We sell workshop machines from a catalogue to joinery shops, sign makers and technical schools. Many of them still cut sheets by hand, and they ask us for a gantry CNC router with a vacuum table.

1. It cuts standard 1220 x 2440 mm sheets of board, plywood and plastic to their edges. The work area is 1300 x 2500 x 200 mm.
2. Stock 150 mm thick passes under the raised tool.
3. The table carries 300 kg, spread evenly. An offcut of 800 x 600 mm is held without covering the rest of the table. The customer's pump has a 63 mm hose and draws up to 0.85 bar.
4. The spindle gives 3.5 kW at 18,000 rpm and takes the ER25 collets that our customers own. Rapid speed is 20 m/min over the table and 4 m/min vertically.
5. Cut parts are true within 0.2 mm over a full sheet.
6. It runs on 380 V three-phase with a 16 A fuse and draws 5 kW.
7. In operation, with everything that moves, it stays within 3.6 x 2.3 m of floor and 2.2 m of height.
8. It weighs less than 1,400 kg without the pump, for a 1.5 t forklift.
9. It works one shift a day in wood dust. Guides and electrics must stand that.
10. The head must not drop when power fails or someone hits the stop.
11. Motors and switches are standard items that a customer changes with hand tools.
12. We plan 300 a year, at a works cost below 7,000 euros without the pump.

We are a welding and sheet-metal shop. Our mills take work up to about 1 m. Our only longer machine is a grinder for narrow bar, so nothing here can machine a frame of this length.

# The design

**What a full sheet and a 12 mm cutter ask**

The spindle gives 3.5 kW at 18,000 rpm, which is 1.9 N m. On a 12 mm cutter that is 1.9 / 0.006 = 317 N at the edge, and I use this as the cutting load in any direction. The estimated moving masses are 180 kg for the gantry with its drives, 35 kg for the carriage and 22 kg for the slide with the spindle. The worst case for one side of the machine is the carriage at the end of its travel. That side then carries about 145 kg and 97 % of the cutting force.

**The gantry moves and the sheet lies still**

A moving table 2.5 m long needs 5 m of floor, and the brief allows 3.6 m. So the bed stands still and the gantry travels 2520 mm. The carriage travels 1320 mm across and the slide 200 mm down.

The bed is welded from S235 tube. Each side beam is 150 square with an 8 mm wall, on three legs 1180 apart. With 1.4 kN midway between legs, a side beam sags FL³/48EI = 0.015 mm. Eight cross members of 100 x 60 x 6 tie the sides. A member that takes a sixth of the 300 kg sags 0.04 mm.

**Straight guides on a frame that nobody can mill**

Welded tube is not straight enough for guides, and our mills stop at 1 m. Sending every bed out for milling would eat into the cost target. Instead, rails and racks lie on flat bars that are ground in one length. Each bar is held to a straightedge while 3 mm of steel-filled epoxy sets behind it, and the rail screws then clamp through it into the tube. Bed and beam are stress-relieved after welding, so they do not creep later. Tubes that are welded shut get vent holes first. Only the two upright plates are milled after welding, and they fit our mills.

The price of this is care in assembly. The bars have no shoulder, so the second rail and the racks are set with a dial gauge.

**Keeping dust off the long rails**

Rails on top of the bed would lie where the chips fall. I put one size 25 rail on each outer side, with the rack below it and its teeth down. An aluminium strip beside the table overhangs the rail by 3 mm as a roof. Two blocks 290 apart carry each upright. The 1.4 kN on the worse side is small beside the 26.5 kN rating of a block.

**Driving 2.5 m of travel**

A 25 mm ball screw 2.7 m long whirls below 1,000 rpm, while 20 m/min at 10 mm lead needs 2,000 rpm. Rack and pinion has no such limit. One motor with a cross shaft would save a drive, but the side beams stand between the two pinions. The shaft would have to run above the sheet, with a belt down to each side. So each side has its own motor and its own home switch, which also squares the gantry.

The rack is helical, module 1.25. A 30-tooth pinion moves 125 mm a turn, and an 18:90 belt brings that to 25 mm a motor turn, or 800 rpm at rapid speed. I allow 450 N running per motor. That takes 450 x 0.0199 / 5 = 1.8 N m from a stepper that holds 8.5 N m. Servos would add position feedback, but cost decides for steppers.

At the worst place the near side gives 308 N to the cut and has 142 N left for friction and acceleration, so acceleration in a heavy cut there stays below 1 m/s². The same reducer drives the carriage, which makes three alike.

If a side overruns at full speed it carries ½ x 145 x 0.333² = 8 J. A rubber buffer takes that in about 10 mm, at a mean of 800 N. A motor still driving at 450 N adds 4.5 J, which the buffer's choice must cover. Nothing stops the gantry when it meets a person. Its uprights, the head and the carriage's rear need pressure-sensitive bumpers that trip the stop and give way by more than its tested stopping distance.

**A beam that resists twist**

The cutter's lowest point lies 355 mm below the beam's centre, so the beam must resist twist as well as bending. A closed tube of 240 x 140 x 8 on feet 1630 apart bends 0.007 mm under 317 N, and its twist adds 0.005 mm at the tool. It stands on steel uprights, levelled on epoxy, with four M12 bolts and two dowels at each end.

**The head and its fall**

The slide runs on two size 20 rails with four blocks. A 20 x 5 ball screw needs 800 rpm for 4 m/min. The 22 kg slide would drive the screw back with 216 N x 5 mm / 2π = 0.17 N m. The motor's power-off brake holds 2 N m and falls with the main contactor. Carriage and slide plates are milled 6061, which saves weight on what the gantry carries.

**Holding an offcut**

One large vacuum field would leak wherever the offcut does not cover it. Four fields would each be about 1250 long, longer than the 800 mm offcut. Six zones of 833 x 652 have grooved fields of 742 x 550, which the offcut covers. The grooves of one zone measure 0.15 m², so 0.85 bar gives about 12.8 kN. At a friction of 0.2 that resists 2.6 kN, against 317 N.

Each zone is two routed PVC plates, cemented together. PVC costs less than aluminium and can be skimmed flat in place. It grows 0.06 mm per degree over 833 mm, so the 1.2 mm gaps take 20 degrees. Six ball valves stand on a box-tube header at the rear, with a 63 mm spigot for the pump.

**Sheet metal, cables and oil**

At 300 a year no press tools pay, so covers are laser-cut and folded. The cabinet fills the front of the bed below the table. Its door presses a gasket, and its fan draws through a filter. The air leaves by a second filter grille, low on the right side, because dust would enter open slots while the fan stands.

Three cable chains follow the axes. Two bend no tighter than 100 mm, ten diameters of the spindle cable. The cross chain has links of 75 mm radius, 7.5 diameters, which is harder on that cable, so it must be a type rated for that. An electric oiler feeds all twelve blocks and the ball nut. The racks are greased by hand.

**Building and servicing it**

The bed is welded, relieved, drilled and painted, then gets its cabinet, vacuum header and table. Bars, racks and rails follow, then uprights, beam, drives, carriage and head. The remaining covers, the chains and the cables come last, and then the table is skimmed. For a belt, the housing's face comes off with four screws and the motor plate with four more. Motors and home switches have plugs.

**Check against the brief**

1. Work area: met, 1320 x 2520 x 200 of travel, of which the lowest 20 mm lie below the table's top. The edge strips and the front panel reach into those 20 mm, so the cutter must stay above them at the sides and at the front, by a limit still to be set in the controller. The cutter's centre passes a centred sheet by at least 37 mm all round.
2. Thick stock: met, 180 mm under a cutter that stands 35 mm out of the nut.
3. Table load and offcut: met by calculation. Under the full load the 25 mm of PVC sags about 0.1 mm between the cross members. Leakage through porous board is to be tested.
4. Spindle: met. Rapid speeds: not shown yet. The gearing gives them at 800 rpm, where the steppers' torque curve and a test must confirm 1.8 N m.
5. 0.2 mm: to be tested. The beam takes 0.012 mm of it; the setting of rails and racks and the give of blocks, belts and steppers decide the rest. So do the pinions' play, drawn as 0.08 mm, and heat: a steel rack grows 0.028 mm a degree over 2440 mm. An error budget has to come before the test.
6. Supply: about 5 kW and 12 A by estimate, behind a 16 A breaker. The 12 A suit the fuse; 5 kW leaves no margin and is to be measured.
7. Space: met, about 3.3 x 2.04 m and 1.92 m high with the head raised. The bumpers must keep within the 3.6 m.
8. Mass: about 1,200 kg by estimate; to be weighed. A 1.5 t forklift is rated for a load centre of 500 mm; here it lies 700 mm in from the skirt, so the truck's load chart must be checked.
9. Dust: missed at the beam's and the slide's rails. Bed rails are roofed, and the cabinet has a gasketed door and a filter both where its air enters and where it leaves. The cabinet's heat is to be tested with both filters in. The beam's rails are open and rely on wipers and oil. So do the slide's rails and ball screw: the head cover is open below and ends 56 mm short of the carriage plate. They need bellows too, but the slide's blocks run to within 15 mm of their rails' ends, so room for the folded bellows has to be worked out. There is no dust shoe at the cutter. The beam's rails need bellows that leave the carriage its full 1320 mm of travel. Folded, they have 147 mm between the carriage and the beam's end, and the buffer posts stand in that space, so the beam's ends have to be worked out anew. The spindle needs a brushed dust shoe with a hose to a collector, which must stay under 2.2 m. How the brush reaches thin sheets and still leaves the collet free for a spanner has to be worked out too.
10. Head held: met. The spindle itself coasts down after a stop, and gantry and carriage roll on. Inverter and drivers must brake them to a standstill before losing their supply, while the head brake drops at once. So the contactor has to fall late, by a delay taken from measured stopping times, and the head brake, which hangs on the contactor's coil line, needs a contact of its own.
11. Standard items: met. The pinion is our own part.
12. Cost: not costed. The epoxy-bedded bars, steppers and PVC table serve it. Prices and hours have to be added up against the 7,000 euros before release, and the epoxy's setting time against 300 a year.

The steppers have no encoders, so a lost step shows only at the next homing.

**Bare cutter, blind gantry, open rails**

Bumpers, dust shoe, bellows and braking aren't yet in the model that follows. All four hold up its release: bumpers, shoe and braking protect people, and without bellows point 9 is missed. They add to the cost in point 12.

design.py (build123d, millimetres) builds the pieces and their assembly, and ends with product, the parts list, where each made piece names the folder of its shop programs. Part 1 of 6:

FILE: design.py
"""Moving-gantry CNC router with a six-zone vacuum table, work area 1300 x 2500 x 200.

x runs along the bed towards the valves (the machine's Y axis), y to the left (its X axis), z up.
Heights count from the floor. Pieces of gantry, carriage and slide count x from the middle of the uprights.
"""
import math
from collections import defaultdict
from contextlib import contextmanager

from build123d import *


# ---------------------------------------------------------------- stock
DOOR_SHEET, SHEET, HEAVY_SHEET, SHELL = 1.21, 1.9, 3.04, 4.76
BEND_RADIUS = {DOOR_SHEET: 1.5, SHEET: 2.5, HEAVY_SHEET: 3.5, SHELL: 6}
PLATE_6, PLATE_13, PLATE_16 = 6.35, 12.7, 15.88
CLEAR = {3: 3.4, 4: 4.5, 5: 5.5, 6: 6.6, 8: 9, 10: 11, 12: 13.5}
COUNTERBORE, COUNTERSINK = {5: 10, 6: 11, 8: 15}, {4: 9.2}
CLINCH_HOLE, LEAD_IN, PRESS_FIT = 6.4, 0.5, 0.012
EDGE_BREAK, LONG_EDGE = 0.3, 60
SIDES = (1, -1)  # left, right
UP, DOWN, LEFT, RIGHT, REAR, FRONT = (0, 0, 1), (0, 0, -1), (0, 1, 0), (0, -1, 0), (1, 0, 0), (-1, 0, 0)
STANDING = (Align.CENTER, Align.CENTER, Align.MIN)
HANGING = (Align.CENTER, Align.CENTER, Align.MAX)
FLIP = Rot(180, 0, 0)

# ---------------------------------------------------------------- axes
GANTRY_AT = 600
Y_TRAVEL, X_TRAVEL, Z_TRAVEL, Z_RISE = 2520, 1320, 200, 75  # at the bottom of Z the cutter's tip is 20 below the table's top
RAPID_SPEED, CUTTING_SPEED, Z_SPEED = 333, 250, 67  # mm/s
GANTRY = Pos(GANTRY_AT, 0, 0)

# ---------------------------------------------------------------- profile rails: standard sizes 25 and 20
RAIL_PITCH = 60
RAIL_25 = dict(width=23, height=22, waist=16.6, screw=6, hole=7, head=11, sink=9, total=40, gap=5.5, block=48, long=84, steel=58, along=35, across=35, deep=8)
RAIL_20 = dict(width=20, height=17.5, waist=14.6, screw=5, hole=6, head=9.5, sink=8.5, total=30, gap=4.6, block=44, long=77.5, steel=50.5, along=36, across=32, deep=6)
# Bed and beam are stress-relieved at 600 C after welding; the cable duct and the X chain box, with their clinch nuts, are welded on afterwards.
# Each rail and rack lies on a flat bar that is ground in one length, and its screws run through the bar into the tube.
# The first rail of an axis is set to a straightedge; its second rail and its racks are set from that one with a dial gauge.
# In place of milled seats, each bar is held to the straightedge while steel-filled epoxy sets behind it and takes up the weldment's error
SEAT_T, BEDDING = 7, 3

# ---------------------------------------------------------------- bed
BED_END, BED_SIDE, BED_TOP = 1495, 680, 780
TUBE, TUBE_R, SIDE_BEAM_WALL, LEG_WALL = 150, 12, 8, 8
BED_BOTTOM, BED_INNER, LEG_Y = BED_TOP - TUBE, BED_SIDE - TUBE, BED_SIDE - TUBE / 2
LEG_X, LEG_BOTTOM = 1180, 100
TIE, TIE_WALL, TIE_R, TIE_Z = 100, 5, 10, 210
MEMBER_W, MEMBER_H, MEMBER_WALL = 100, 60, 6
TUBE_VENT = 7  # lets the hot air out of a tube that is welded shut at both ends
END_TIE_X = LEG_X + (TUBE - TIE) / 2
FOOT_D, FOOT_THREAD = 115, 20
Y_SEAT_Z = (675, 765)
Y_SEAT = BED_SIDE + BEDDING + SEAT_T
Y_RAIL_Z, Y_RAIL_L, Y_RAIL_HOLES = 740, 2956, 50
STOP_REACH, STOP_Z, STOP_R, STOP_SCREW_Z, STOP_GRIP = 53, (680, 770), 6, (688, 758), 33
X_BUFFER, Y_BUFFER, Y_BUFFER_Y = (20, 15, 6), (30, 20, 8), 728  # diameter, length, stud; a Y buffer stops its side from full speed in 10
EYE_Y, EYE_W, EYE_Z, EYE_HOLE = 455, 84, 378, 40
DOG_L, DOG_W, DOG_H, DOG_AHEAD, DOG_SCREW = 30, 14, 29, 5, 8

# ---------------------------------------------------------------- rack and pinion, module 1.25 helical
MODULE, RACK_PITCH, PINION_TEETH, PINION_W, BACKLASH = 1.25, 25 / 6, 30, 20, 0.08
HELIX = math.acos(MODULE * math.pi / RACK_PITCH)
PRESSURE = math.atan(math.tan(math.radians(20)) / math.cos(HELIX))
PINION_R = PINION_TEETH * RACK_PITCH / (2 * math.pi)
RACK_W, RACK_H, RACK_SINK, RACK_HOLE_BACK = 22, 25, 6.5, 14.5
Y_RACK_L, X_RACK_L, Y_RACK_HOLES, X_RACK_HOLES, RACK_HOLE_PITCH = 2800, 1375, 20, 10, 140
Y_PINION_Z, RACK_BACK = 654, RACK_H - MODULE

# ---------------------------------------------------------------- table
TABLE_FRONT, ZONE_L, ZONE_W, ZONE_GAP = -1497, 833, 652, 1.2  # gap and screw holes leave the PVC room to grow
TOP_T, PLENUM_T = 13, 12
GRID, GROOVE_W, GROOVE_DEEP, GROOVES = 32, 6.35, 5, (24, 18)
FIELD_Y = -GRID / 2  # towards the table's middle, so that a standard 1220 x 2440 sheet covers every groove
PORT_X, PORT_Y = 6.5 * GRID, 5 * GRID
PORT_D, PORT_SLEEVE, PORT_BORE, PORT_RECESS, PORT_FLANGE, PORT_RIM, PORT_SLOT, GATE_SUNK = 36, 24, 20, 7.5, 2.5, 3, 8, 1
CHANNEL_W, CHANNEL_DEEP, OUTLET, OUTLET_D = 60, 8, (130, 90), 44
TABLE_SCREW_X, TABLE_SCREW_Y, TABLE_COUNTERBORE, TABLE_HOLE = 389.5, 4.5 * GRID, 14, 7.5  # the heads bear on the plenum plate, 5 below the top that is skimmed
ZONE_X = [TABLE_FRONT + (k + 0.5) * ZONE_L for k in range(3)]
JOINT_SCREW = ZONE_L / 2 - TABLE_SCREW_X
TABLE_REAR = TABLE_FRONT + 3 * ZONE_L
JOINT_MEMBERS = [TABLE_FRONT + 2 * JOINT_SCREW, *(TABLE_FRONT + k * ZONE_L for k in (1, 2, 3))]
REAR_MEMBER = 1420
MEMBER_HOLES = [s * ZONE_W / 2 + k * TABLE_SCREW_Y for s in SIDES for k in SIDES]
STRIP_INNER, STRIP_FOOT, STRIP_OUTER, STRIP_H, STRIP_WALL = ZONE_W + 1, 14, 715, 23, 3

# ---------------------------------------------------------------- skirts, cabinet, front
SKIRT_Y, SKIRT_Z, SKIRT_REAR, SKIRT_LIP = 700, (195, 628), 1458, 34
CABINET_BACK, CABINET_FRONT = -LEG_X - TUBE / 2, -1475
FRAME_FACE, FRAME_LIP, FRAME_RAIL = CABINET_FRONT - SHEET, 10, 45
GASKET_W, GASKET_T, GASKET_SQUEEZE = 12, 6, 2
NOSE_X, LAND_X = -1537, -BED_END - PLATE_6 - SHEET
PANEL_Z, PANEL_CREASE, PANEL_LAND = (626, 788), 405, 660
DOOR_CREASE, DOOR_CORNER, DOOR_HALF, DOOR_Z, DOOR_CUT_Z = (420, 512), -1503, SKIRT_Y - GASKET_W / 2, (213, SKIRT_Z[1] - GASKET_W / 2), 317
DOOR_BACK = FRAME_FACE - GASKET_T + GASKET_SQUEEZE
HINGE_Y, HINGE_L, HINGE_BARREL, LEAF_T = 330, 80, 16, 3
HINGE_AT = (-1492, DOOR_Z[0] - HINGE_BARREL / 2 - 0.5)
LEAF_TOP, LEAF_L = {1: SKIRT_Z[0] - HINGE_AT[1], -1: DOOR_Z[0] - HINGE_AT[1]}, {1: 48, -1: 38}  # under the cabinet, under the door
STAY_Y, EYE_T, LUG_L = 380, 2, 22  # the door's stays and the lugs of leads
LOCK_Y, LOCK_Z, LOCK_HOLE = 580, 562, 22.5
BUTTON_Z, BUTTON_PITCH, BUTTON_HOLE = 700, 135, 22.5  # standard 22 mm panel holes
DISC_D, DISC_HOLE, DISC_Y, DISC_Z = 115, 80, 596, 708
GRILLE, FAN, FAN_HOLES = 170, 120, 105
CABINET_VENT, MAIN_SWITCH_AT, PUMP_SOCKET_AT, PENDANT_AT = (-1360, 466), (-1357, 270), (-1427, 270), (-1391, 473)
CABINET_OUTLET = (-1360, 300)  # on the right, below the pendant's socket
INLET_AT = (-1367, 510)  # in the cabinet's floor
MAINS_HOLE, SOCKET_HOLE = 50.5, 16.5
REAR_SLOT = (1481, 8, 1092)

# ---------------------------------------------------------------- electrics, as seen through the door: across, up
SPACER_L, MOUNT_T, MOUNT_PLATE, MOUNT_CORNER = 16, SHELL, (1280, 340), (130, 80)
ELECTRICS = Plane((CABINET_BACK - SHEET - SPACER_L - MOUNT_T, 0, 400), x_dir=RIGHT, z_dir=FRONT).location
LOOM_AT, LOOM_HOLE = (-440, -114), (76, 50)
LOOM = {"spindle": (10, 8, 8), "left Y": (8, -1, -1), "right Y": (8, -11, 2), "X": (8, 9, -4), "Z": (9, -4, 10), "oiler": (5, -9, -13),
        "left Y switch": (4, 9, -12), "right Y switch": (4, 3, -10), "X switch": (4, -3, -10), "Z switch": (4, -9, -7)}  # each cable's diameter, and its place in the bundle
DUCT_X, DUCT_W, DUCT_LIP, DUCT_Z, LOOM_D, LOOM_CLAMP_X, LOOM_CLAMP_SCREW = (-1240, 30), 100, 30, TIE_Z + TIE / 2, 39, (-1140, -195), 34
DIN_AT, DIN_L = (-420, 95), 380
BREAKER_AT, FUSES_AT, CONTACTOR_AT, SUPPLY_AT, TERMINALS_AT = ((u, DIN_AT[1]) for u in (-560, -493, -430, -378, -300))
INVERTER_AT, INVERTER_SIZE = (-140, 30), (140, 240, 160)
DRIVERS_AT, DRIVER_SIZE = [(75 * k, 70) for k in range(4)], (52, 150, 97)
BOARD_AT, BOARD_SIZE, BOARD_HOLES, STANDOFF_L = (345, 85), (130, 100, 1.6), (120, 90), 10
CONTROLLER_AT, CONTROLLER_SIZE = (500, 80), (120, 140, 40)
TRANSFORMER_AT, EARTH_U, EARTH_V = (435, -85), (-545, -520, -495), -30
DRIVER_FUSES_AT, SHORT_DIN_L, PILOT_HOLE = (295, -80), 110, 10.5

# ---------------------------------------------------------------- vacuum header and valves
HEADER_X, HEADER_Y, HEADER_L, HEADER_W, HEADER_H, HEADER_WALL, HEADER_R = 1130, -62, 900, 80, 100, 4, 8
HEADER_FOOT_X, HEADER_FOOT_W, HEADER_FOOT_T, HEADER_SCREW = (-35, 105), 80, 10, (92, 22)
HEADER_Z, HEADER_FOOT_Y = TIE_Z + TIE / 2 + HEADER_FOOT_T + HEADER_H / 2, (HEADER_L - HEADER_FOOT_W) / 2
VALVE_PITCH, VALVE_Z, VALVE_L, VALVE_DEEP, VALVE_BORE = 152.5, 495, 97, 19, 40
VALVE_Y = [HEADER_Y + (k - 2.5) * VALVE_PITCH for k in range(6)]
G_THREAD, G_PITCH, G_ENGAGED = 47.8, 2.309, 15  # standard G1 1/2 pipe thread
G_RELIEF, SEAL_LAND, SEAL_T, SEAL_GAP = (44, 4), 1.4, 2, 1.6  # the thread's run-out; the sealing washer's pilot, and its thickness free and squeezed
NIPPLE_STUB, NIPPLE_COLLAR, NIPPLE_BORE = 48, (56, 8), 38
SPIGOT_STUB, SPIGOT_D, SPIGOT_BORE, SPIGOT_REACH = 50, 63, 43, 130  # takes a standard 63 pump hose
STUB_DEEP, WELD_GAP, GLUE_GAP = 16, 0.1, 0.1
HOSE_Z, HOSE_D, HOSE_BORE, HOSE_R, HOSE_START, HOSE_TOP = 590, 48, 40, 100, 40, BED_TOP - 20

# ---------------------------------------------------------------- uprights and drive housings
UPRIGHT_Y = Y_SEAT + RAIL_25["total"]
UPRIGHT_FACE, UPRIGHT_OUT = UPRIGHT_Y + PLATE_13, 900
UPRIGHT_HALF, UPRIGHT_BOTTOM, KNEE_Z, UPRIGHT_TOP_X = 198, 675, 872, (-16, 100)
Y_BLOCK_X, BLOCK_SHOULDER_Z = 145, Y_RAIL_Z + RAIL_25["block"] / 2
STRIKE_X, STRIKE_PAD, STRIKE_SCREW, STRIKE_ROOM = 188, (29, 52), 20, 30  # where the Y buffers are met, ahead of the blocks
SENSOR_D, SENSOR_HOLE, SENSOR_L, SENSOR_GAP = 12, 12.5, 80, 2
SENSOR_NUT = (17, 4)  # across flats, high: the switch's own thin nuts, which the Z blocks pass at any angle
Y_SENSOR = (111, 706)
OIL_HOLE_X, OIL_HOLE_D, Y_MANIFOLD = 109, 7, (-140, 815)
HOUSING_HALF, HOUSING_Z, HOUSING_CHAMFER = UPRIGHT_HALF + SHEET, (UPRIGHT_BOTTOM - 2, 868), 30
HOUSING_IN, HOUSING_OUT, HOUSING_CORNER, HOUSING_CREASE = UPRIGHT_Y + 0.5, 1015, 985, 70
VENT_Z, VENT_PITCH, VENT_ROW, VENT_ROWS, VENT_D = 778, 32, 20, (5, 6, 7, 6, 7, 6, 5), 14
GUARD_HALF, GUARD_OUT, GUARD_BOTTOM = 88, 880, 572
FACE_LUG = 20  # the face comes off for belt and switch

# ---------------------------------------------------------------- beam
BEAM_X, BEAM_Z, BEAM_HALF, BEAM_WALL, BEAM_R = (-28, 112), (1020, 1260), 904, 8, 16
BEAM_FOOT_X, BEAM_FOOT_L, UPRIGHT_TOP = (-38, 96), 170, BEAM_Z[0] - PLATE_13 - BEDDING
CAP_W, CAP_R, FOOT_BOLT, FOOT_HOLES, DOWEL_D = 108, 10, 12, (76, 108), 10  # the cap lies inside the upright, and the bolts go in from below
RISER_HOLE, RISER_HOLE_D = (sum(BEAM_X) / 2, 815), 70
X_SEAT_W, X_SEAT_L, X_RAIL_Z, X_RAIL_L, X_RAIL_HOLES = 30, 1620, (1056, 1232), 1600, 27
X_SEAT = BEAM_X[0] - BEDDING - SEAT_T
RACK_SEAT_T, RACK_SEAT_Y, RACK_SEAT_L, X_PINION = 5, (-27, -2), 1400, 34  # across from the rack's pitch line
HATCH_Y, HATCH_Z, HATCH, GROMMET_HOLE = 760, 1100, (200, 90), 36
POST_X, POST_Z, X_BUFFER_Y = -90, 1140, 779
X_BOX_Y, X_BOX_REAR, X_BOX_TOP, X_BOX_HOLE = (-120, 130), 251, 1117, (40, 1075)
X_TRAY_Y, X_TRAY_FLANGE, X_TRAY_LIP, X_TRAY_SCREW_Z, X_TRAY_PITCH = (-BEAM_HALF, X_BOX_Y[0] - 1), 31, 16, 1043, 240
OILER_Y, OILER_Z, OILER_HOLE = 525, 1165, (525, 1195)

# ---------------------------------------------------------------- belt reducer: z from its seat, x towards the motor
PINION_DROP = UPRIGHT_FACE - Y_SEAT - RACK_W / 2
BASE_T, BASE_X, BASE_HALF, BASE_TONGUE, BASE_SLOTS, ADJUST = 12, (30, 185), 95, 46, ((45, 150), 82), 4
HOUSING_D, HOUSING_FLANGE, HOUSING_FLANGE_T, HOUSING_PCD, HOUSING_LOW, HOUSING_LIP = 56, 84, 7, 70, -27, 3
BEARING_6004, BEARING_6002 = (20, 42, 12), (15, 32, 9)
BEARING_Z = (HOUSING_LOW + HOUSING_LIP, 2)
SHAFT_END_D, SHAFT_COLLAR, SHAFT_ENDS, PULLEY_SEAT = 16, 25, (-54.5, 50), 20
KEY_W, KEY_L, KEY_SUNK, KEYWAY = 5, (16, 25), 3, 2.3  # DIN 6885: for the pinion, for the pulley
KEY_Z = (-PINION_DROP + 0.5, PULLEY_SEAT + 15)
BELT_PITCH, BELT_TEETH, BELT_W, BELT_Z, LARGE_TEETH, SMALL_TEETH, BELT_CENTRES = 5, 110, 15, 40, 90, 18, 126.82
POST_L, POST_D, POST_SPREAD, MOTOR_PLATE_T = 42, 16, (56, 108), 10
MOTOR_SEAT = BASE_T + POST_L + MOTOR_PLATE_T
MOTOR_SIDE, MOTOR_L, MOTOR_HOLES, MOTOR_PILOT, MOTOR_SHAFT, MOTOR_SHAFT_L, MOTOR_FLANGE, BRAKE_L = 86, 118, 69.6, 73, 14, 37, 9, 40  # NEMA 34

# ---------------------------------------------------------------- carriage
CARRIAGE_BACK = X_SEAT - RAIL_20["total"]
CARRIAGE_T, CARRIAGE_HALF, CARRIAGE_Z, X_BLOCK_Y = 20, 103, (1002, 1548), 60
CARRIAGE_FACE = CARRIAGE_BACK - CARRIAGE_T
SHELF_TOP = BEAM_Z[1] + BEDDING + RACK_SEAT_T + RACK_W / 2 + PINION_DROP
SHELF_T, SHELF_REAR, X_SENSOR, Z_SENSOR, X_MANIFOLD_Z = 20, 240, (42, 88), (92, 1425), 1420
HOOD_HALF, HOOD_REAR, HOOD_Z = CARRIAGE_HALF + SHEET, 249, (SHELF_TOP - SHELF_T, 1608)
HOOD_NOSE, HOOD_LIP, HOOD_VENT, HOOD_HOLE = ((-95, 1495), (-170, 1595)), 28, (52, 1440), (-66, 1572)

# ---------------------------------------------------------------- Z unit
Z_RAIL_Y, Z_RAIL_L, Z_RAIL_MID, Z_RAIL_HOLES, Z_BLOCK_Z = 60, 460, 1236, 8, (1185, 1340)
Z_BLOCK_TOP = CARRIAGE_FACE - RAIL_20["total"]
RISER_T, Z_PLATE_T, Z_PLATE_Z = 22, 25, (1060, 1375)
Z_PLATE_BACK = Z_BLOCK_TOP - RISER_T
Z_PLATE_FACE = Z_PLATE_BACK - Z_PLATE_T
SCREW_X, SCREW_D, SCREW_LEAD, SCREW_Z, SCREW_JOURNAL_L, SCREW_END = CARRIAGE_FACE - 28, 20, 5, (1170, 1464), 40, (12, 20)
NUT_D, NUT_L, NUT_FLANGE, NUT_FLANGE_T, NUT_FLATS, NUT_PCD, NUT_SEAT = 36, 51, 58, 10, 44, 47, 1358
BLOCK_HALF, BLOCK_DEEP, NUT_HOUSING_H = 35, 50, NUT_L - NUT_FLANGE_T
FIXED_Z, FLOATING_Z, BEARING_LIP, CAP_T, CAP_SCREW = (SCREW_Z[1] - 6, SCREW_Z[1] + 22), (SCREW_Z[0] - 13, SCREW_Z[0] + 7), 26.5, 6, 15
STOP_RING, COUPLING, BEARING_FLOAT = (NUT_D, 22, 12.7), (40, 40), 1  # the nut's two end faces meet the rings, which lie on the bearing blocks' shoulders
COUPLING_GUARD = dict(front=SCREW_X - 26, half=32, flange=62, z=(FIXED_Z[1] + 1, CARRIAGE_Z[1] - 1))
Z_MOTOR_PLATE_T, Z_MOTOR_HALF = 15, 70
Z_MOTOR_SEAT = CARRIAGE_Z[1] + Z_MOTOR_PLATE_T
SPINDLE_X, SPINDLE_SIDE, SPINDLE_Z, SPINDLE_FOOT, SPINDLE_BOLTS = Z_PLATE_FACE - 80, 120, (1045, 1300), 20, (72, (1085, 1235))
NOSE_Z, COLLET_Z, CUTTER_TIP, CUTTER_D, FAN_TOP = 990, 945, 910, 12, 1360
HEAD_Z, HEAD_FRONT, HEAD_FRONT_HALF, HEAD_CREASE_X, HEAD_REAR = (1050, 1480), (-378, -360), (76, 60), -330, (-144, 1440)
Z_BRACKET_Z, Z_BRACKET_HALF, Z_MANIFOLD_Z, Z_OIL_Y = (1345, 1465), 60, 1425, 95
Y_SENSOR_FACE, X_SENSOR_FACE, Z_SENSOR_FACE = (at + SENSOR_GAP for at in (Y_SEAT + DOG_H, BEAM_Z[1] + DOG_H, Z_PLATE_BACK + 8))

# ---------------------------------------------------------------- cable chains
CHAIN_PITCH, CHAIN_H, CHAIN_W, CHAIN_WALL = 66, 60, 80, 4.8
CHAIN_R, X_CHAIN_R = 100, 75  # the least radii that the links allow: 10 and 7.5 diameters of the thickest cable
WRAP_R = 103  # how the X chain curls under the carriage box at the end of its travel
END_L, END_T, END_W, END_NECK, END_SCREW, END_WINDOW = 42, 5, 104, 44, 46, (36, 58)  # pivoting brackets
TRAY_X, TRAY_Y, TRAY_Z, TRAY_LIP, TRAY_ARMS, TRAY_ARM = (-195, 1235), (728, 893), 150, 18, (0, LEG_X), (60, 10)
Y_BOX_X, Y_BOX_HALF, Y_BOX_TOP, LOOM_RISE_X = (-190, 8), 58, 256, -125
Y_CHAIN_Y, Y_CHAIN_Z = 825, (TRAY_Z + HEAVY_SHEET + CHAIN_H / 2 + 3, 782)
X_CHAIN_X, X_CHAIN_Z = 191, (1067, 1470)
Z_CHAIN_X = (-5, -220)


# ================================================================ helpers
def spot(point, way, x_dir=None):
    """A place whose z points along way: for a screw, the seat of its head."""
    return Plane(point, x_dir=x_dir, z_dir=way).location


def facing(side):
    """Turns what is drawn for the left side to that side."""
    return Rot(0, 0, 90 - 90 * side)


def row(count, pitch, middle=0):
    return [middle + (k - (count - 1) / 2) * pitch for k in range(count)]


def square(across, up=None):
    return [(i * across / 2, j * (up or across) / 2) for i in SIDES for j in SIDES]


def on(place, spots):
    return [place * at for at in spots]


def block(x, y, z, mode=Mode.ADD):
    """A box between two x, two y and two z."""
    with Locations((sum(x) / 2, sum(y) / 2, sum(z) / 2)):
        Box(abs(x[1] - x[0]), abs(y[1] - y[0]), abs(z[1] - z[0]), mode=mode)


def rod(d, z0, z1, mode=Mode.ADD):
    with Locations((0, 0, (z0 + z1) / 2)):
        Cylinder(d / 2, abs(z1 - z0), mode=mode)


def holes(spots, d, depth):
    """Holes that run from each spot into the work."""
    with Locations(*spots):
        Cylinder(d / 2, depth, align=HANGING, mode=Mode.SUBTRACT)


def sunk_holes(spots, thread, depth):
    """Clearance holes, counterbored down to each spot."""
    holes(spots, CLEAR[thread], depth)
    with Locations(*spots):
        Cylinder(COUNTERBORE[thread] / 2, 20, align=STANDING, mode=Mode.SUBTRACT)


def lead_in(d, z):
    """The chamfer at the mouth of a seat that opens upward."""
    with Locations((0, 0, z)):
        Cone(d / 2, d / 2 + LEAD_IN, LEAD_IN, align=HANGING, mode=Mode.SUBTRACT)


def windows(spots, across, up, radius, depth, mode=Mode.SUBTRACT):
    with BuildSketch(*map(Plane, spots)) as outline:
        RectangleRounded(across, up, radius)
    extrude(outline.sketch, amount=-depth, mode=mode)


def turned(profile, mode=Mode.ADD):
    """Revolves (radius, z) points about z."""
    with BuildSketch(Plane.XZ) as section:
        Polygon(*profile, align=None)
    revolve(section.sketch, Axis.Z, mode=mode)


def box_tube(plane, width, height, wall, radius, length):
    with BuildSketch(plane) as section:
        RectangleRounded(width, height, radius)
        RectangleRounded(width - 2 * wall, height - 2 * wall, radius - wall, mode=Mode.SUBTRACT)
    extrude(section.sketch, amount=length / 2, both=True)


def fold(faces, thickness, inward):
    """Folded sheet from the corners of its outer faces. Each face is bent from the first earlier one that it meets;
    faces that meet elsewhere stand back to an open seam. inward: where the metal of the first face lies."""
    radius = BEND_RADIUS[thickness]
    rings = [[Vector(p) for p in face] for face in faces]
    sides = lambda ring: list(zip(ring, ring[1:] + ring[:1]))
    normal = lambda ring: sum((a.cross(b) for a, b in sides(ring)), Vector()).normalized()

    def shared(one, other):
        for i, (a, b) in enumerate(sides(one)):
            way = (b - a).normalized()
            for j, (c, d) in enumerate(sides(other)):
                low, high = sorted((p - a).dot(way) for p in (c, d))
                if max((p - a).cross(way).length for p in (c, d)) < 0.01 and min(high, (b - a).length) - max(low, 0) > 1:
                    return i, j, way, (d - c).dot(way) > 0

    if normal(rings[0]).dot(Vector(inward)) > 0:
        rings[0].reverse()
    set_back, bends = [[0] * len(ring) for ring in rings], []
    for k, ring in enumerate(rings):
        for count, m in enumerate(m for m in range(k) if shared(rings[m], ring)):
            if count == 0 and shared(rings[m], ring)[3]:
                ring.reverse()
            i, j, way, _ = shared(rings[m], ring)
            angle = normal(rings[m]).get_angle(normal(ring))
            convex = normal(rings[m]).cross(normal(ring)).dot(way) > 0
            half = math.tan(math.radians(angle / 2))
            set_back[m][i] = set_back[k][j] = thickness * half + 0.3 if count else (radius + thickness * convex) * half
            if count == 0:
                bends.append((m, i, k, j, way, angle, convex))
    flats = []
    for ring, back in zip(rings, set_back):
        ins = [normal(ring).cross((b - a).normalized()) for a, b in sides(ring)]
        cosines = [ins[i - 1].dot(ins[i]) for i in range(len(ring))]
        flats.append([p + (ins[i - 1] * (back[i - 1] - c * back[i]) + ins[i] * (back[i] - c * back[i - 1])) / (1 - c * c) for i, (p, c) in enumerate(zip(ring, cosines))])
    solids = [Solid.extrude(Face(Wire.make_polygon(flat)), normal(ring) * -thickness) for flat, ring in zip(flats, rings)]
    for m, i, k, j, way, angle, convex in bends:
        (a, b), (c, d), into = sides(flats[m])[i], sides(flats[k])[j], normal(rings[m]) * -1
        start, end = a + way * max(0, (d - a).dot(way)), a + way * min((b - a).length, (c - a).dot(way))
        section = Face(Wire.make_polygon([start, end, end + into * thickness, start + into * thickness]))
        axis = Axis(start + into * (radius + thickness), way) if convex else Axis(start - into * radius, way * -1)
        solids.append(Solid.revolve(section, angle, axis))
    add(solids)


def deburred(sheet, thickness=SHEET, open_to_hand=lambda edge: edge.length > LONG_EDGE):
    """A sheet that is too large to tumble, with those of its cut edges broken that a hand meets."""
    with BuildPart() as piece:
        add(sheet)
        rims = [face for face in piece.faces() if any(abs(edge.length - thickness) < 0.01 for edge in face.edges())]
        chamfer([edge for rim in rims for edge in rim.edges() if open_to_hand(edge)], EDGE_BREAK)
    return piece.part


def walls(profile, axis, low, high):
    """The faces of a strip that follows a profile and runs from low to high along axis 0, 1 or 2."""
    at = lambda p, v: (*p[:axis], v, *p[axis:])
    return [[at(a, low), at(b, low), at(b, high), at(a, high)] for a, b in zip(profile, profile[1:])]


def rail_screws(size, count):
    return [Pos(x, 0, size["height"] - size["sink"]) for x in row(count, RAIL_PITCH)]


def block_screws(size, grip):
    return [Pos(x, y, size["total"] + grip) for x, y in square(size["along"], size["across"])]


def rack_screws(count):
    return [Pos(x, -RACK_HOLE_BACK, RACK_W / 2 - RACK_SINK) for x in row(count, RACK_HOLE_PITCH)]


# ================================================================ places and screw patterns
def y_rail(side):
    return spot((0, side * Y_SEAT, Y_RAIL_Z), (0, side, 0), REAR)


def y_rack(side):
    return spot((0, side * (Y_SEAT + RACK_W / 2), Y_PINION_Z + PINION_R), (0, side, 0), (side, 0, 0))


def y_blocks(side):
    return [y_rail(side) * Pos(k * Y_BLOCK_X, 0, 0) for k in SIDES]


def y_reducer(side):
    return spot((0, side * UPRIGHT_FACE, Y_PINION_Z), (0, side, 0), UP)


def y_manifold(side):
    return spot((Y_MANIFOLD[0], side * UPRIGHT_FACE, Y_MANIFOLD[1]), (0, side, 0), (side, 0, 0))


def stop_screws(side):
    return [spot((k * (BED_END - PLATE_16 / 2), side * (Y_SEAT + STOP_GRIP), z), (0, side, 0)) for k in SIDES for z in STOP_SCREW_Z]


def strike_screws(side):
    return [spot((k * (STRIKE_X + PLATE_6), side * (UPRIGHT_Y + PLATE_13 / 2), z), (k, 0, 0)) for k in SIDES for z in row(2, 2 * STRIKE_SCREW, Y_RAIL_Z)]


def y_dog(side):
    return spot((Y_SENSOR[0] - Y_TRAVEL / 2 - DOG_AHEAD, side * Y_SEAT, Y_SENSOR[1]), (0, side, 0), REAR)


def skirt_screws(side):
    return [spot((x, side * (BED_SIDE + SHEET), SKIRT_Z[1] + 22), (0, side, 0)) for k in SIDES for x in row(3, 520, k * 640)]


def tie_screws(side):
    return [spot((x, side * (BED_SIDE + SHEET), SKIRT_Z[0] - 17), (0, side, 0)) for k in SIDES for x in row(3, 430, k * LEG_X / 2)]


def strip_screws(side):
    return [Pos(x, side * (STRIP_INNER + STRIP_FOOT / 2), BED_TOP + STRIP_H) for x in row(8, 400)]


def housing_screws(side):
    return [spot((k * HOUSING_HALF, side * (UPRIGHT_Y + PLATE_13 / 2), z), (k, 0, 0)) for k in SIDES for z in (780, 845)]


def beam_joint(side, z):
    """Where the beam stands on an upright: the middle of the cables' hole, at height z."""
    return Pos(RISER_HOLE[0], side * RISER_HOLE[1], z)


def hatch(side):
    return spot((BEAM_X[1], side * HATCH_Y, HATCH_Z), REAR, LEFT)


def hood_screws(side):
    shelf = [(x, SHELF_TOP - SHELF_T / 2) for x in (-20, 205)]
    return [spot((x, side * HOOD_HALF, z), (0, side, 0)) for x, z in (*shelf, (CARRIAGE_BACK - CARRIAGE_T / 2, 1520))]


def side_wall(side, at):
    """A place on the outside of a cabinet side."""
    return spot((at[0], side * SKIRT_Y, at[1]), (0, side, 0), (-side, 0, 0))


def door_point(y, z):
    """The point of the door's slanted outer facet at y and z."""
    crease = DOOR_CREASE[1] + (DOOR_CREASE[0] - DOOR_CREASE[1]) * (z - DOOR_Z[0]) / (DOOR_Z[1] - DOOR_Z[0])
    return Vector(NOSE_X + (DOOR_CORNER - NOSE_X) * (abs(y) - crease) / (SKIRT_Y - DOOR_CREASE[0]), y, z)


def door_lock(side):
    at = door_point(side * LOCK_Y, LOCK_Z)
    rise = door_point(side * LOCK_Y, LOCK_Z + 1) - at
    return spot(at, rise.cross(door_point(side * LOCK_Y + 1, LOCK_Z) - at), rise)


def front_disc(side):
    slope = (LAND_X - NOSE_X) / (PANEL_LAND - PANEL_CREASE)
    return spot((NOSE_X + slope * (DISC_Y - PANEL_CREASE), side * DISC_Y, DISC_Z), (-1, side * slope, 0))


def facet_y(x, z):
    """y of the drive housing's slanted outer facet."""
    crease = HOUSING_CREASE + (HOUSING_HALF - HOUSING_CHAMFER - HOUSING_CREASE) * (HOUSING_Z[1] - z) / (HOUSING_Z[1] - HOUSING_Z[0])
    return HOUSING_OUT - (HOUSING_OUT - HOUSING_CORNER) * (abs(x) - crease) / (HOUSING_HALF - HOUSING_CREASE)


ZONES = [Pos(x, s * ZONE_W / 2, BED_TOP) * Rot(0, 0, 90 - 90 * s) for s in (-1, 1) for x in ZONE_X[::s]]  # in the order of their valves
ZONE_SCREWS = [Pos(x, k * TABLE_SCREW_Y, PLENUM_T) for x in row(3, TABLE_SCREW_X) for k in SIDES]
PORTS = square(2 * PORT_X, 2 * PORT_Y)
OUTLETS = [(zone * Pos(*OUTLET, 0)).position for zone in ZONES]
HOSE_RUNS = [Vector(at.X - HEADER_X, at.Y - y, 0) for at, y in zip(OUTLETS, VALVE_Y)]
REAR_COVER_SCREWS = [Pos(x, y, BED_TOP + SHEET) for x in (TABLE_REAR + JOINT_SCREW, REAR_MEMBER) for y in MEMBER_HOLES]
PANEL_SCREWS = [spot((LAND_X, s * 686, z), FRONT) for s in SIDES for z in (652, 768)]
PANEL_CONTROLS = [spot((NOSE_X, y, BUTTON_Z), FRONT, RIGHT) for y in row(5, -BUTTON_PITCH)]
CABINET_BOLTS = on(ELECTRICS, [Pos(k * LEG_Y, v, 0) for k in SIDES for v in (130, -70)])
CABINET_PILOTS = on(ELECTRICS, [Pos(k * LEG_Y, 30, 0) for k in SIDES])
INLET = spot((*INLET_AT, SKIRT_Z[0]), DOWN)
HINGES = [Pos(HINGE_AT[0], k * HINGE_Y, HINGE_AT[1]) for k in SIDES]
LEAF_SCREWS = {k: [spot((k * (LEAF_L[k] - 12), y, LEAF_TOP[k] - LEAF_T), DOWN) for y in (-25, 25)] for k in SIDES}
GRILLE_SCREWS = [spot((u, v, -SHEET), DOWN) for u, v in square(FAN_HOLES)]
TRAY_SCREWS = [Pos(x + dx, TRAY_Y[0] + 22, TRAY_Z + HEAVY_SHEET) for x in TRAY_ARMS for dx in (-18, 18)]

ROOF_OPENING = spot((CABINET_FRONT + 60, 0, SKIRT_Z[1]), UP, LEFT)  # for the buttons' leads
ROOF_LEADS = list(zip(row(5, -12), row(5, -7)))
PLATE_EARTHS = [Pos(u, EARTH_V, 0) * Rot(0, 0, -90) for u in EARTH_U]
SHELL_EARTH, DOOR_EARTH = spot((-1330, 300, SKIRT_Z[0] + SHEET), UP, LEFT), spot((NOSE_X + 25, 200, DOOR_Z[0] + DOOR_SHEET), UP, LEFT)
FRAME_STAYS = [spot((FRAME_FACE, s * STAY_Y, SKIRT_Z[1] - FRAME_RAIL + 10), FRONT, DOWN) for s in SIDES]
DOOR_STAYS = [spot((NOSE_X + 20, s * STAY_Y, DOOR_Z[1] - DOOR_SHEET), DOWN, (0, -s, 0)) for s in SIDES]
DUCT_OPENING = Pos(LOOM_RISE_X - 3, -LOOM_AT[0], DUCT_Z + SHEET)
LOOM_CLAMPS = [Pos(x, -LOOM_AT[0], DUCT_Z + SHEET) for x in LOOM_CLAMP_X]
LOOM_CLAMP_SCREWS = [Pos(0, k * LOOM_CLAMP_SCREW, 3) for k in SIDES]
FACE_SCREWS = [spot((k * x, HOUSING_OUT, z), LEFT, REAR) for x, z in ((45, HOUSING_Z[1] - FACE_LUG / 2), (130, HOUSING_Z[0] + SHEET + FACE_LUG / 2)) for k in SIDES]

DIN_SCREWS = [Pos(u, at[1], 1) for at, length in ((DIN_AT, DIN_L), (DRIVER_FUSES_AT, SHORT_DIN_L)) for u in row(2, length - 24, at[0])]
INVERTER_HOLES, DRIVER_HOLES, CONTROLLER_HOLES, EAR_T = square(120, 256), [(0, -81), (0, 81)], square(100, 152), 3
INVERTER_SCREWS = [Pos(*INVERTER_AT) * Pos(u, v, EAR_T) for u, v in INVERTER_HOLES]
DRIVER_SCREWS = [Pos(*at) * Pos(u, v, EAR_T) for at in DRIVERS_AT for u, v in DRIVER_HOLES]
CONTROLLER_SCREWS = [Pos(*CONTROLLER_AT) * Pos(u, v, EAR_T) for u, v in CONTROLLER_HOLES]
TRANSFORMER_HOLES = square(136)
TRANSFORMER_SCREWS = [Pos(*TRANSFORMER_AT) * Pos(u, v, EAR_T) for u, v in TRANSFORMER_HOLES]
BOARD_TOP_PLUGS, BOARD_SIDE_PLUGS, BOARD_LOWER_PLUG = row(6, 19), row(5, 15), -22
BOARD_POSTS = square(*BOARD_HOLES) + [(0, 32), (0, -45)]
STANDOFFS = [Pos(*BOARD_AT) * Pos(u, v, 0) for u, v in BOARD_POSTS]

X_RAILS = [spot((X_SEAT, 0, z), FRONT, LEFT) for z in X_RAIL_Z]
X_BLOCKS = [rail * Pos(k * X_BLOCK_Y, 0, 0) for rail in X_RAILS for k in SIDES]
X_BLOCK_SCREWS = [at * s for at in X_BLOCKS for s in block_screws(RAIL_20, 14.5)]
X_RACK = spot((X_PINION - PINION_R, 0, SHELF_TOP - PINION_DROP), UP, RIGHT)
X_RACK_SCREWS = on(X_RACK, rack_screws(X_RACK_HOLES))
X_RAIL_SCREWS = [rail * at for rail in X_RAILS for at in rail_screws(RAIL_20, X_RAIL_HOLES)]
Y_SEAT_SCREWS = on(y_rail(1), rail_screws(RAIL_25, Y_RAIL_HOLES)) + on(y_rack(1), rack_screws(Y_RACK_HOLES)) + stop_screws(1)
X_DOG = Pos(X_SENSOR[0], X_SENSOR[1] + X_TRAVEL / 2 + DOG_AHEAD, BEAM_Z[1]) * Rot(0, 0, 90)
DOG_SCREWS = [Pos(k * DOG_SCREW, 0, DOG_H) for k in SIDES]
FOOT_BOLTS = [Pos(x, y, 0) for x, y in square(*FOOT_HOLES)]
FOOT_DOWELS = [Pos(0, k * FOOT_HOLES[1] / 2, 0) for k in SIDES]
X_TRAY_SCREWS = [spot((BEAM_X[1] + SHEET, y, X_TRAY_SCREW_Z), REAR) for y in row(4, X_TRAY_PITCH, sum(X_TRAY_Y) / 2)]
HEADER_FEET = [Pos(HEADER_X, HEADER_Y + k * HEADER_FOOT_Y, TIE_Z + TIE / 2) for k in SIDES]
HEADER_SCREWS = [Pos(HEADER_SCREW[0], k * HEADER_SCREW[1], HEADER_FOOT_T) for k in SIDES]
X_REDUCER = Pos(X_PINION, 0, SHELF_TOP)
HATCH_SCREWS = [Pos(u, v, SHEET) for u, v in square(HATCH[0] - 22, HATCH[1] - 22)]
OILER = spot((BEAM_X[1], OILER_Y, OILER_Z), REAR, LEFT)
OILER_SCREWS = [Pos(u, 45, EAR_T) for u in (-84, 84)]
X_BOX_SCREWS = [spot((X_BOX_REAR + SHEET, y, BEAM_Z[0] + 19), REAR) for y in (X_BOX_Y[0] + 22, X_BOX_Y[1] - 22)]
MANIFOLD_SCREWS = [Pos(u, 0, 12) for u in (-36, 36)]
X_MANIFOLD = spot((CARRIAGE_BACK, 0, X_MANIFOLD_Z), REAR, LEFT)
X_OIL_HOLES = [(CARRIAGE_BACK + 9, k * y) for y in (X_BLOCK_Y, 12) for k in SIDES]
Z_MANIFOLD = spot((Z_PLATE_FACE - HEAVY_SHEET, 0, Z_MANIFOLD_Z), FRONT, RIGHT)
Z_OIL_HOLES = [spot((Z_PLATE_FACE, s * Z_OIL_Y, z + 32 * way), FRONT) for s in SIDES for z, way in zip(Z_BLOCK_Z, SIDES)]
NUT_OIL_HOLE = spot((Z_PLATE_FACE - HEAVY_SHEET, 0, NUT_SEAT + NUT_FLANGE_T / 2), FRONT)

BASE_SCREWS = [Pos(x, k * BASE_SLOTS[1], BASE_T) for x in BASE_SLOTS[0] for k in SIDES]
HOUSING_SCREWS = [Rot(0, 0, a) * Pos(HOUSING_PCD / 2, 0, BASE_T + HOUSING_FLANGE_T) for a in (45, 135, 225, 315)]
POST_SCREWS = [Pos(BELT_CENTRES + u, v, MOTOR_SEAT) for u, v in square(*POST_SPREAD)]
MOTOR_SCREWS = [Pos(u, v, MOTOR_FLANGE) for u, v in square(MOTOR_HOLES)]

SHELF_SCREWS = [spot((CARRIAGE_FACE + 8.5, y, SHELF_TOP - SHELF_T / 2), FRONT) for y in (-86, -25, 25, 86)]
Z_RAILS = [spot((CARRIAGE_FACE, k * Z_RAIL_Y, Z_RAIL_MID), FRONT, UP) for k in SIDES]
Z_RAIL_SCREWS = [at * s for at in Z_RAILS for s in rail_screws(RAIL_20, Z_RAIL_HOLES)]
Z_BLOCKS = [rail * Pos(z - Z_RAIL_MID, 0, 0) for rail in Z_RAILS for z in Z_BLOCK_Z]
Z_BLOCK_SCREWS = [at * s for at in Z_BLOCKS for s in block_screws(RAIL_20, 39.5)]
BLOCK_SEAT = CARRIAGE_FACE - BLOCK_DEEP + 6.5
FIXED_SCREWS = [spot((BLOCK_SEAT, k * 27, z), FRONT) for k in SIDES for z in row(2, 14, sum(FIXED_Z) / 2)]
FLOATING_SCREWS = [spot((BLOCK_SEAT, k * 27, sum(FLOATING_Z) / 2), FRONT) for k in SIDES]
CAP_SCREWS = [Pos(u, v, CAP_T) for u, v in square(2 * CAP_SCREW)]
NUT_SCREWS = [Rot(0, 0, a) * Pos(0, NUT_PCD / 2, NUT_FLANGE_T) for a in (0, 45, 135, 180, 225, 315)]
NUT_HOUSING_SCREWS = [spot((Z_PLATE_FACE + 6.5, k * 27, NUT_SEAT - dz), FRONT) for k in SIDES for dz in (13, 31)]
Z_MOTOR_PLATE_SCREWS = [Pos(CARRIAGE_BACK - CARRIAGE_T / 2, k * 58, Z_MOTOR_SEAT) for k in SIDES]
GUARD_SCREWS = [spot((CARRIAGE_FACE - SHEET, k * 50, 1505), FRONT) for k in SIDES]
Z_TARGET = spot((Z_PLATE_BACK, Z_SENSOR[0], Z_SENSOR[1] - Z_RISE), REAR)  # a steel screw head for the home switch, which would not see the aluminium
SPINDLE_SCREWS = [spot((Z_PLATE_FACE - SPINDLE_FOOT, k * SPINDLE_BOLTS[0], z), FRONT) for k in SIDES for z in SPINDLE_BOLTS[1]]
Z_BRACKET_SCREWS = [spot((Z_PLATE_FACE - HEAVY_SHEET, k * 18, Z_PLATE_Z[1] - 11), FRONT) for k in SIDES]
HEAD_SCREWS = [spot((Z_PLATE_BACK - Z_PLATE_T / 2, s * HOOD_HALF, z), (0, s, 0)) for s in SIDES for z in (1105, 1255)]
HOOD_GRILLE = spot((HOOD_VENT[0], HOOD_HALF, HOOD_VENT[1]), LEFT, FRONT)
LID_SCREWS = {s: [spot((HOOD_REAR + SHEET, s * (HOOD_HALF - 17), z), REAR) for z in (HOOD_Z[0] + 22, HOOD_Z[1] - 26)] for s in SIDES}

# The two walls that each chain is screwed to: z leaves the wall, y lies along the link pins.
Y_CHAIN_WALLS = [spot((x, Y_CHAIN_Y, z), REAR, DOWN) for x, z in zip((Y_BOX_X[1], HOUSING_HALF), Y_CHAIN_Z)]
X_CHAIN_WALLS = [spot((X_CHAIN_X, y, z), RIGHT, DOWN) for y, z in zip((X_BOX_Y[0], -HOOD_HALF), X_CHAIN_Z)]
Z_CHAIN_WALLS = [spot((x, 0, z), UP, REAR) for x, z in zip(Z_CHAIN_X, (HOOD_Z[1], Z_BRACKET_Z[1]))]
END_SCREWS = [Pos(0, k * END_SCREW, END_T) for k in SIDES]


def chain_opening(wall):
    windows([wall], *END_WINDOW, 6, 5)
    holes(on(wall, END_SCREWS), CLINCH_HOLE, END_T + 5)


# ================================================================ bed weldment
def make_side_beam():
    home = Pos(0, -LEG_Y, TUBE / 2 - BED_TOP)
    with BuildPart() as beam:
        box_tube(Plane.YZ, TUBE, TUBE, SIDE_BEAM_WALL, TUBE_R, 2 * BED_END)
        holes(on(home, skirt_screws(1)), 5, 12)
        holes(on(home, strip_screws(1)), 4, STRIP_H + 12)
        holes(on(home, Y_SEAT_SCREWS), 6, TUBE / 2)
    return beam.part


def make_leg():
    with BuildPart() as leg:
        box_tube(Plane.XY, TUBE, TUBE, LEG_WALL, TUBE_R, BED_BOTTOM - LEG_BOTTOM)
    return leg.part


def make_front_leg():
    home = Pos(LEG_X, LEG_Y, -(BED_BOTTOM + LEG_BOTTOM) / 2)
    with BuildPart() as leg:
        add(make_leg())
        holes(on(home, CABINET_BOLTS[:2]), 8, 40)
        holes(on(home, CABINET_PILOTS[:1]), DOWEL_D, 40)
    return leg.part


def make_foot_plate():
    with BuildPart() as plate:
        with BuildSketch():
            RectangleRounded(TUBE, TUBE, TUBE_R)
            Circle(FOOT_THREAD / 2, mode=Mode.SUBTRACT)
        extrude(amount=PLATE_16)
    return plate.part


def tube_vent(height):
    """In the middle of a tube's underside."""
    holes([spot((0, 0, -height / 2), DOWN)], TUBE_VENT, height / 2)


def cross_member(offsets):
    with BuildPart() as member:
        box_tube(Plane.XZ, MEMBER_W, MEMBER_H, MEMBER_WALL, TIE_R, 2 * BED_INNER)
        holes([Pos(x, y, MEMBER_H / 2) for x in offsets for y in MEMBER_HOLES], 6, 10)
        tube_vent(MEMBER_H)
    return member.part


def make_joint_member():
    return cross_member((-JOINT_SCREW, JOINT_SCREW))


def make_middle_member():
    return cross_member((0,))


def make_cross_tie():
    with BuildPart() as tie:
        box_tube(Plane.XZ, TIE, TIE, TIE_WALL, TIE_R, 2 * BED_INNER)
        tube_vent(TIE)
    return tie.part


def make_rear_tie():
    with BuildPart() as tie:
        add(make_cross_tie())
        holes([Pos(-END_TIE_X, 0, -TIE_Z) * foot * at for foot in HEADER_FEET for at in HEADER_SCREWS], 6, TIE / 2)
    return tie.part


def make_side_tie():
    with BuildPart() as tie:
        box_tube(Plane.YZ, TIE, TIE, TIE_WALL, TIE_R, LEG_X - TUBE)
        holes(on(Pos(-LEG_X / 2, TIE / 2 - BED_SIDE, -TIE_Z), tie_screws(1)[:3]), 5, 10)
        tube_vent(TIE)
    return tie.part


Y_SEAT_HOME = Pos(0, -Y_SEAT, -Y_RAIL_Z)


def y_strip(low, high):
    """A layer of the left seat, with the holes for rail, rack and stops."""
    block((-BED_END, BED_END), (low, high), [z - Y_RAIL_Z for z in Y_SEAT_Z])
    holes(on(Y_SEAT_HOME, Y_SEAT_SCREWS), CLEAR[6], TUBE / 2)


def make_y_rail_seat():  # it fits either side
    with BuildPart() as seat:
        y_strip(-SEAT_T, 0)
        holes([Y_SEAT_HOME * facing(s) * y_dog(s) * at for s in SIDES for at in DOG_SCREWS], 4, TUBE / 2)
    return seat.part


def y_bedding():
    with BuildPart() as resin:
        y_strip(-SEAT_T - BEDDING, -SEAT_T)
    return resin.part


def make_end_stop():
    with BuildPart() as stop:
        block((-PLATE_16 / 2, PLATE_16 / 2), (0, STOP_REACH), [z - Y_RAIL_Z for z in STOP_Z])
        fillet(stop.edges().filter_by(Axis.X).group_by(Axis.Y)[-1], STOP_R)
        sunk_holes(on(Pos(PLATE_16 / 2 - BED_END, 0, 0) * Y_SEAT_HOME, stop_screws(1)[:2]), 6, STOP_GRIP)
        holes([spot((PLATE_16 / 2, Y_BUFFER_Y - Y_SEAT, 0), REAR)], Y_BUFFER[2], PLATE_16)
    return stop.part


def make_home_dog():
    with BuildPart() as dog:
        Box(DOG_L, DOG_W, DOG_H, align=STANDING)
        with Locations(*DOG_SCREWS):
            CounterSinkHole(CLEAR[4] / 2, COUNTERSINK[4] / 2, counter_sink_angle=90)
    return dog.part


def make_front_end_plate():
    with BuildPart() as plate:
        block((-PLATE_6, 0), (BED_INNER - LEG_Y, SKIRT_Y - LEG_Y), (2 - TUBE, 0))
        holes(on(Pos(BED_END, -LEG_Y, -BED_TOP), PANEL_SCREWS[:2]), 5, 10)
    return plate.part


def make_lifting_eye():
    with BuildPart() as eye:
        with BuildSketch(Plane.YZ):
            Circle(EYE_W / 2)
            Rectangle(EYE_W, EYE_Z - TIE_Z - TIE / 2, align=(Align.CENTER, Align.MAX))
            Circle(EYE_HOLE / 2, mode=Mode.SUBTRACT)
        extrude(amount=PLATE_16)
    return eye.part

def make_tray_arm():
    with BuildPart() as arm:
        block((-TRAY_ARM[0] / 2, TRAY_ARM[0] / 2), (0, TRAY_Y[1] - 10 - BED_SIDE), (-TRAY_ARM[1], 0))
        holes(on(Pos(0, -BED_SIDE, -TRAY_Z), TRAY_SCREWS[:2]), 6, 20)
    return arm.part


# ================================================================ table and vacuum
def make_table_plate():
    field = RectangleRounded(*[(n - 1) * GRID + GROOVE_W for n in GROOVES], GROOVE_W / 2).wire()
    islands = [at * Wire.make_rect(GRID - GROOVE_W, GRID - GROOVE_W) for at in GridLocations(GRID, GRID, GROOVES[0] - 1, GROOVES[1] - 1)]
    with BuildPart() as plate:
        Box(ZONE_L - ZONE_GAP, ZONE_W - ZONE_GAP, TOP_T, align=STANDING)
        with Locations(*[(x, y, TOP_T) for x, y in PORTS]):
            CounterBoreHole((PORT_SLEEVE + 2 * GLUE_GAP) / 2, PORT_D / 2 + 0.2, PORT_RECESS)
        holes(on(Pos(0, 0, TOP_T - PLENUM_T), ZONE_SCREWS), TABLE_COUNTERBORE, TOP_T)
        extrude(Pos(0, FIELD_Y, TOP_T) * Face(field, islands), GROOVE_DEEP, DOWN, clean=False, mode=Mode.SUBTRACT)
    return plate.part


def make_plenum_plate():  # its H-shaped channel joins the four ports of a zone
    with BuildPart() as plate:
        Box(ZONE_L - ZONE_GAP, ZONE_W - ZONE_GAP, PLENUM_T, align=STANDING)
        with BuildSketch(Plane.XY.offset(PLENUM_T)):
            with Locations((-PORT_X, 0), (PORT_X, 0)):
                SlotCenterToCenter(2 * PORT_Y, CHANNEL_W, rotation=90)
            with Locations((0, OUTLET[1])):
                Rectangle(2 * PORT_X, CHANNEL_W)
        extrude(amount=-CHANNEL_DEEP, mode=Mode.SUBTRACT)
        holes([Pos(*OUTLET, PLENUM_T)], OUTLET_D + GLUE_GAP, PLENUM_T)
        holes(ZONE_SCREWS, TABLE_HOLE, PLENUM_T)
    return plate.part


PORT_L, PORT_TOP, PORT_DRAFT = TOP_T - PORT_RECESS, PORT_FLANGE + PORT_RIM, math.tan(math.radians(1))
PORT_PROFILE = [(PORT_BORE / 2, -PORT_L), (PORT_SLEEVE / 2 - PORT_L * PORT_DRAFT, -PORT_L), (PORT_SLEEVE / 2, 0), (PORT_D / 2, 0),
                (PORT_D / 2 - PORT_TOP * PORT_DRAFT, PORT_TOP), (PORT_D / 2 - PORT_FLANGE + PORT_RIM * PORT_DRAFT, PORT_TOP), (PORT_D / 2 - PORT_FLANGE, PORT_FLANGE),
                (PORT_BORE / 2 + (PORT_L + PORT_FLANGE) * PORT_DRAFT, PORT_FLANGE)]


def make_port_insert():
    with BuildPart() as insert:
        turned(PORT_PROFILE)
        with PolarLocations(0, 2, angular_range=180):  # the grooves run on through its rim
            block((-PORT_D, PORT_D), (-PORT_SLOT / 2, PORT_SLOT / 2), (PORT_FLANGE, PORT_TOP), Mode.SUBTRACT)
        block((PORT_D / 2 - GATE_SUNK, PORT_D), (-PORT_D, PORT_D), (0, PORT_TOP), Mode.SUBTRACT)  # a flat, which gives the gate's stub room
    return insert.part


STRIP_W = STRIP_OUTER - STRIP_INNER
STRIP_SECTION = [(0, 0), (STRIP_WALL, 0), (STRIP_WALL, STRIP_H - 4), (STRIP_FOOT - STRIP_WALL, STRIP_H - 4), (STRIP_FOOT - STRIP_WALL, 0), (STRIP_FOOT, 0),
                 (STRIP_FOOT, STRIP_H - STRIP_WALL), (STRIP_W, STRIP_H - STRIP_WALL), (STRIP_W, STRIP_H - 1), (STRIP_W - 1, STRIP_H), (0, STRIP_H)]


def make_edge_strip():  # a roof over the Y rail
    with BuildPart() as strip:
        with BuildSketch(Plane.YZ):
            Polygon(*STRIP_SECTION, align=None)
        extrude(amount=-TABLE_FRONT, both=True)
        with Locations(*on(Pos(0, -STRIP_INNER, -BED_TOP), strip_screws(1))):
            CounterSinkHole(CLEAR[4] / 2, COUNTERSINK[4] / 2, counter_sink_angle=90)
    return strip.part


def make_header_pipe():
    with BuildPart() as pipe:
        box_tube(Plane.XZ, HEADER_W, HEADER_H, HEADER_WALL, HEADER_R, HEADER_L)
        holes([Pos(0, y - HEADER_Y, HEADER_H / 2) for y in VALVE_Y], NIPPLE_STUB, HEADER_H / 2)
        holes([spot((HEADER_W / 2, 0, 0), REAR)], SPIGOT_STUB, HEADER_W / 2)
    return pipe.part


def make_header_foot():
    with BuildPart() as foot:
        block(HEADER_FOOT_X, (-HEADER_FOOT_W / 2, HEADER_FOOT_W / 2), (0, HEADER_FOOT_T))
        holes(HEADER_SCREWS, CLEAR[6] + 1, HEADER_FOOT_T)
    return foot.part


def stub(d, start, shoulder):
    """The outline of an end that goes into a hole, up to its shoulder."""
    return [(d / 2 - 1, start), (d / 2, start + 1), (d / 2, shoulder)]


# Nipples and spigot count from the pipe's faces; they stand through its wall and are welded all round.
NIPPLE_SEAT, SPIGOT_L = VALVE_Z - VALVE_L / 2 - SEAL_GAP - HEADER_Z - HEADER_H / 2, SPIGOT_REACH - HEADER_W / 2
NIPPLE_L, COLLAR_LOW = NIPPLE_SEAT + SEAL_GAP + G_ENGAGED, NIPPLE_SEAT - NIPPLE_COLLAR[1]
NIPPLE_PROFILE = [*stub(NIPPLE_STUB - WELD_GAP, -STUB_DEEP, COLLAR_LOW), (NIPPLE_COLLAR[0] / 2, COLLAR_LOW), (NIPPLE_COLLAR[0] / 2, NIPPLE_SEAT), (G_THREAD / 2, NIPPLE_SEAT), (G_THREAD / 2, NIPPLE_L - 2), (G_THREAD / 2 - 2, NIPPLE_L)]
SPIGOT_PROFILE = [*stub(SPIGOT_STUB - WELD_GAP, -STUB_DEEP, 15), (SPIGOT_D / 2, 22), (SPIGOT_D / 2, SPIGOT_L - 2), (SPIGOT_D / 2 - 2, SPIGOT_L)]


def turned_piece(outside, bore=0):
    with BuildPart() as piece:
        turned([(bore / 2, outside[0][1]), *outside, (bore / 2, outside[-1][1])])
    return piece.part


def make_valve_nipple():
    with BuildPart() as nipple:
        add(turned_piece(NIPPLE_PROFILE, NIPPLE_BORE))
        with BuildSketch(Plane.XY.offset(NIPPLE_SEAT + SEAL_LAND)):
            Circle(G_THREAD)
            Circle(G_RELIEF[0] / 2, mode=Mode.SUBTRACT)
        extrude(amount=G_RELIEF[1], mode=Mode.SUBTRACT)
    return nipple.part


def make_pump_spigot():
    return turned_piece(SPIGOT_PROFILE, SPIGOT_BORE)


def make_header_plug():
    with BuildPart() as plug:
        with BuildSketch():
            RectangleRounded(HEADER_W, HEADER_H, HEADER_R)
        extrude(amount=SHELL)
    return plug.part
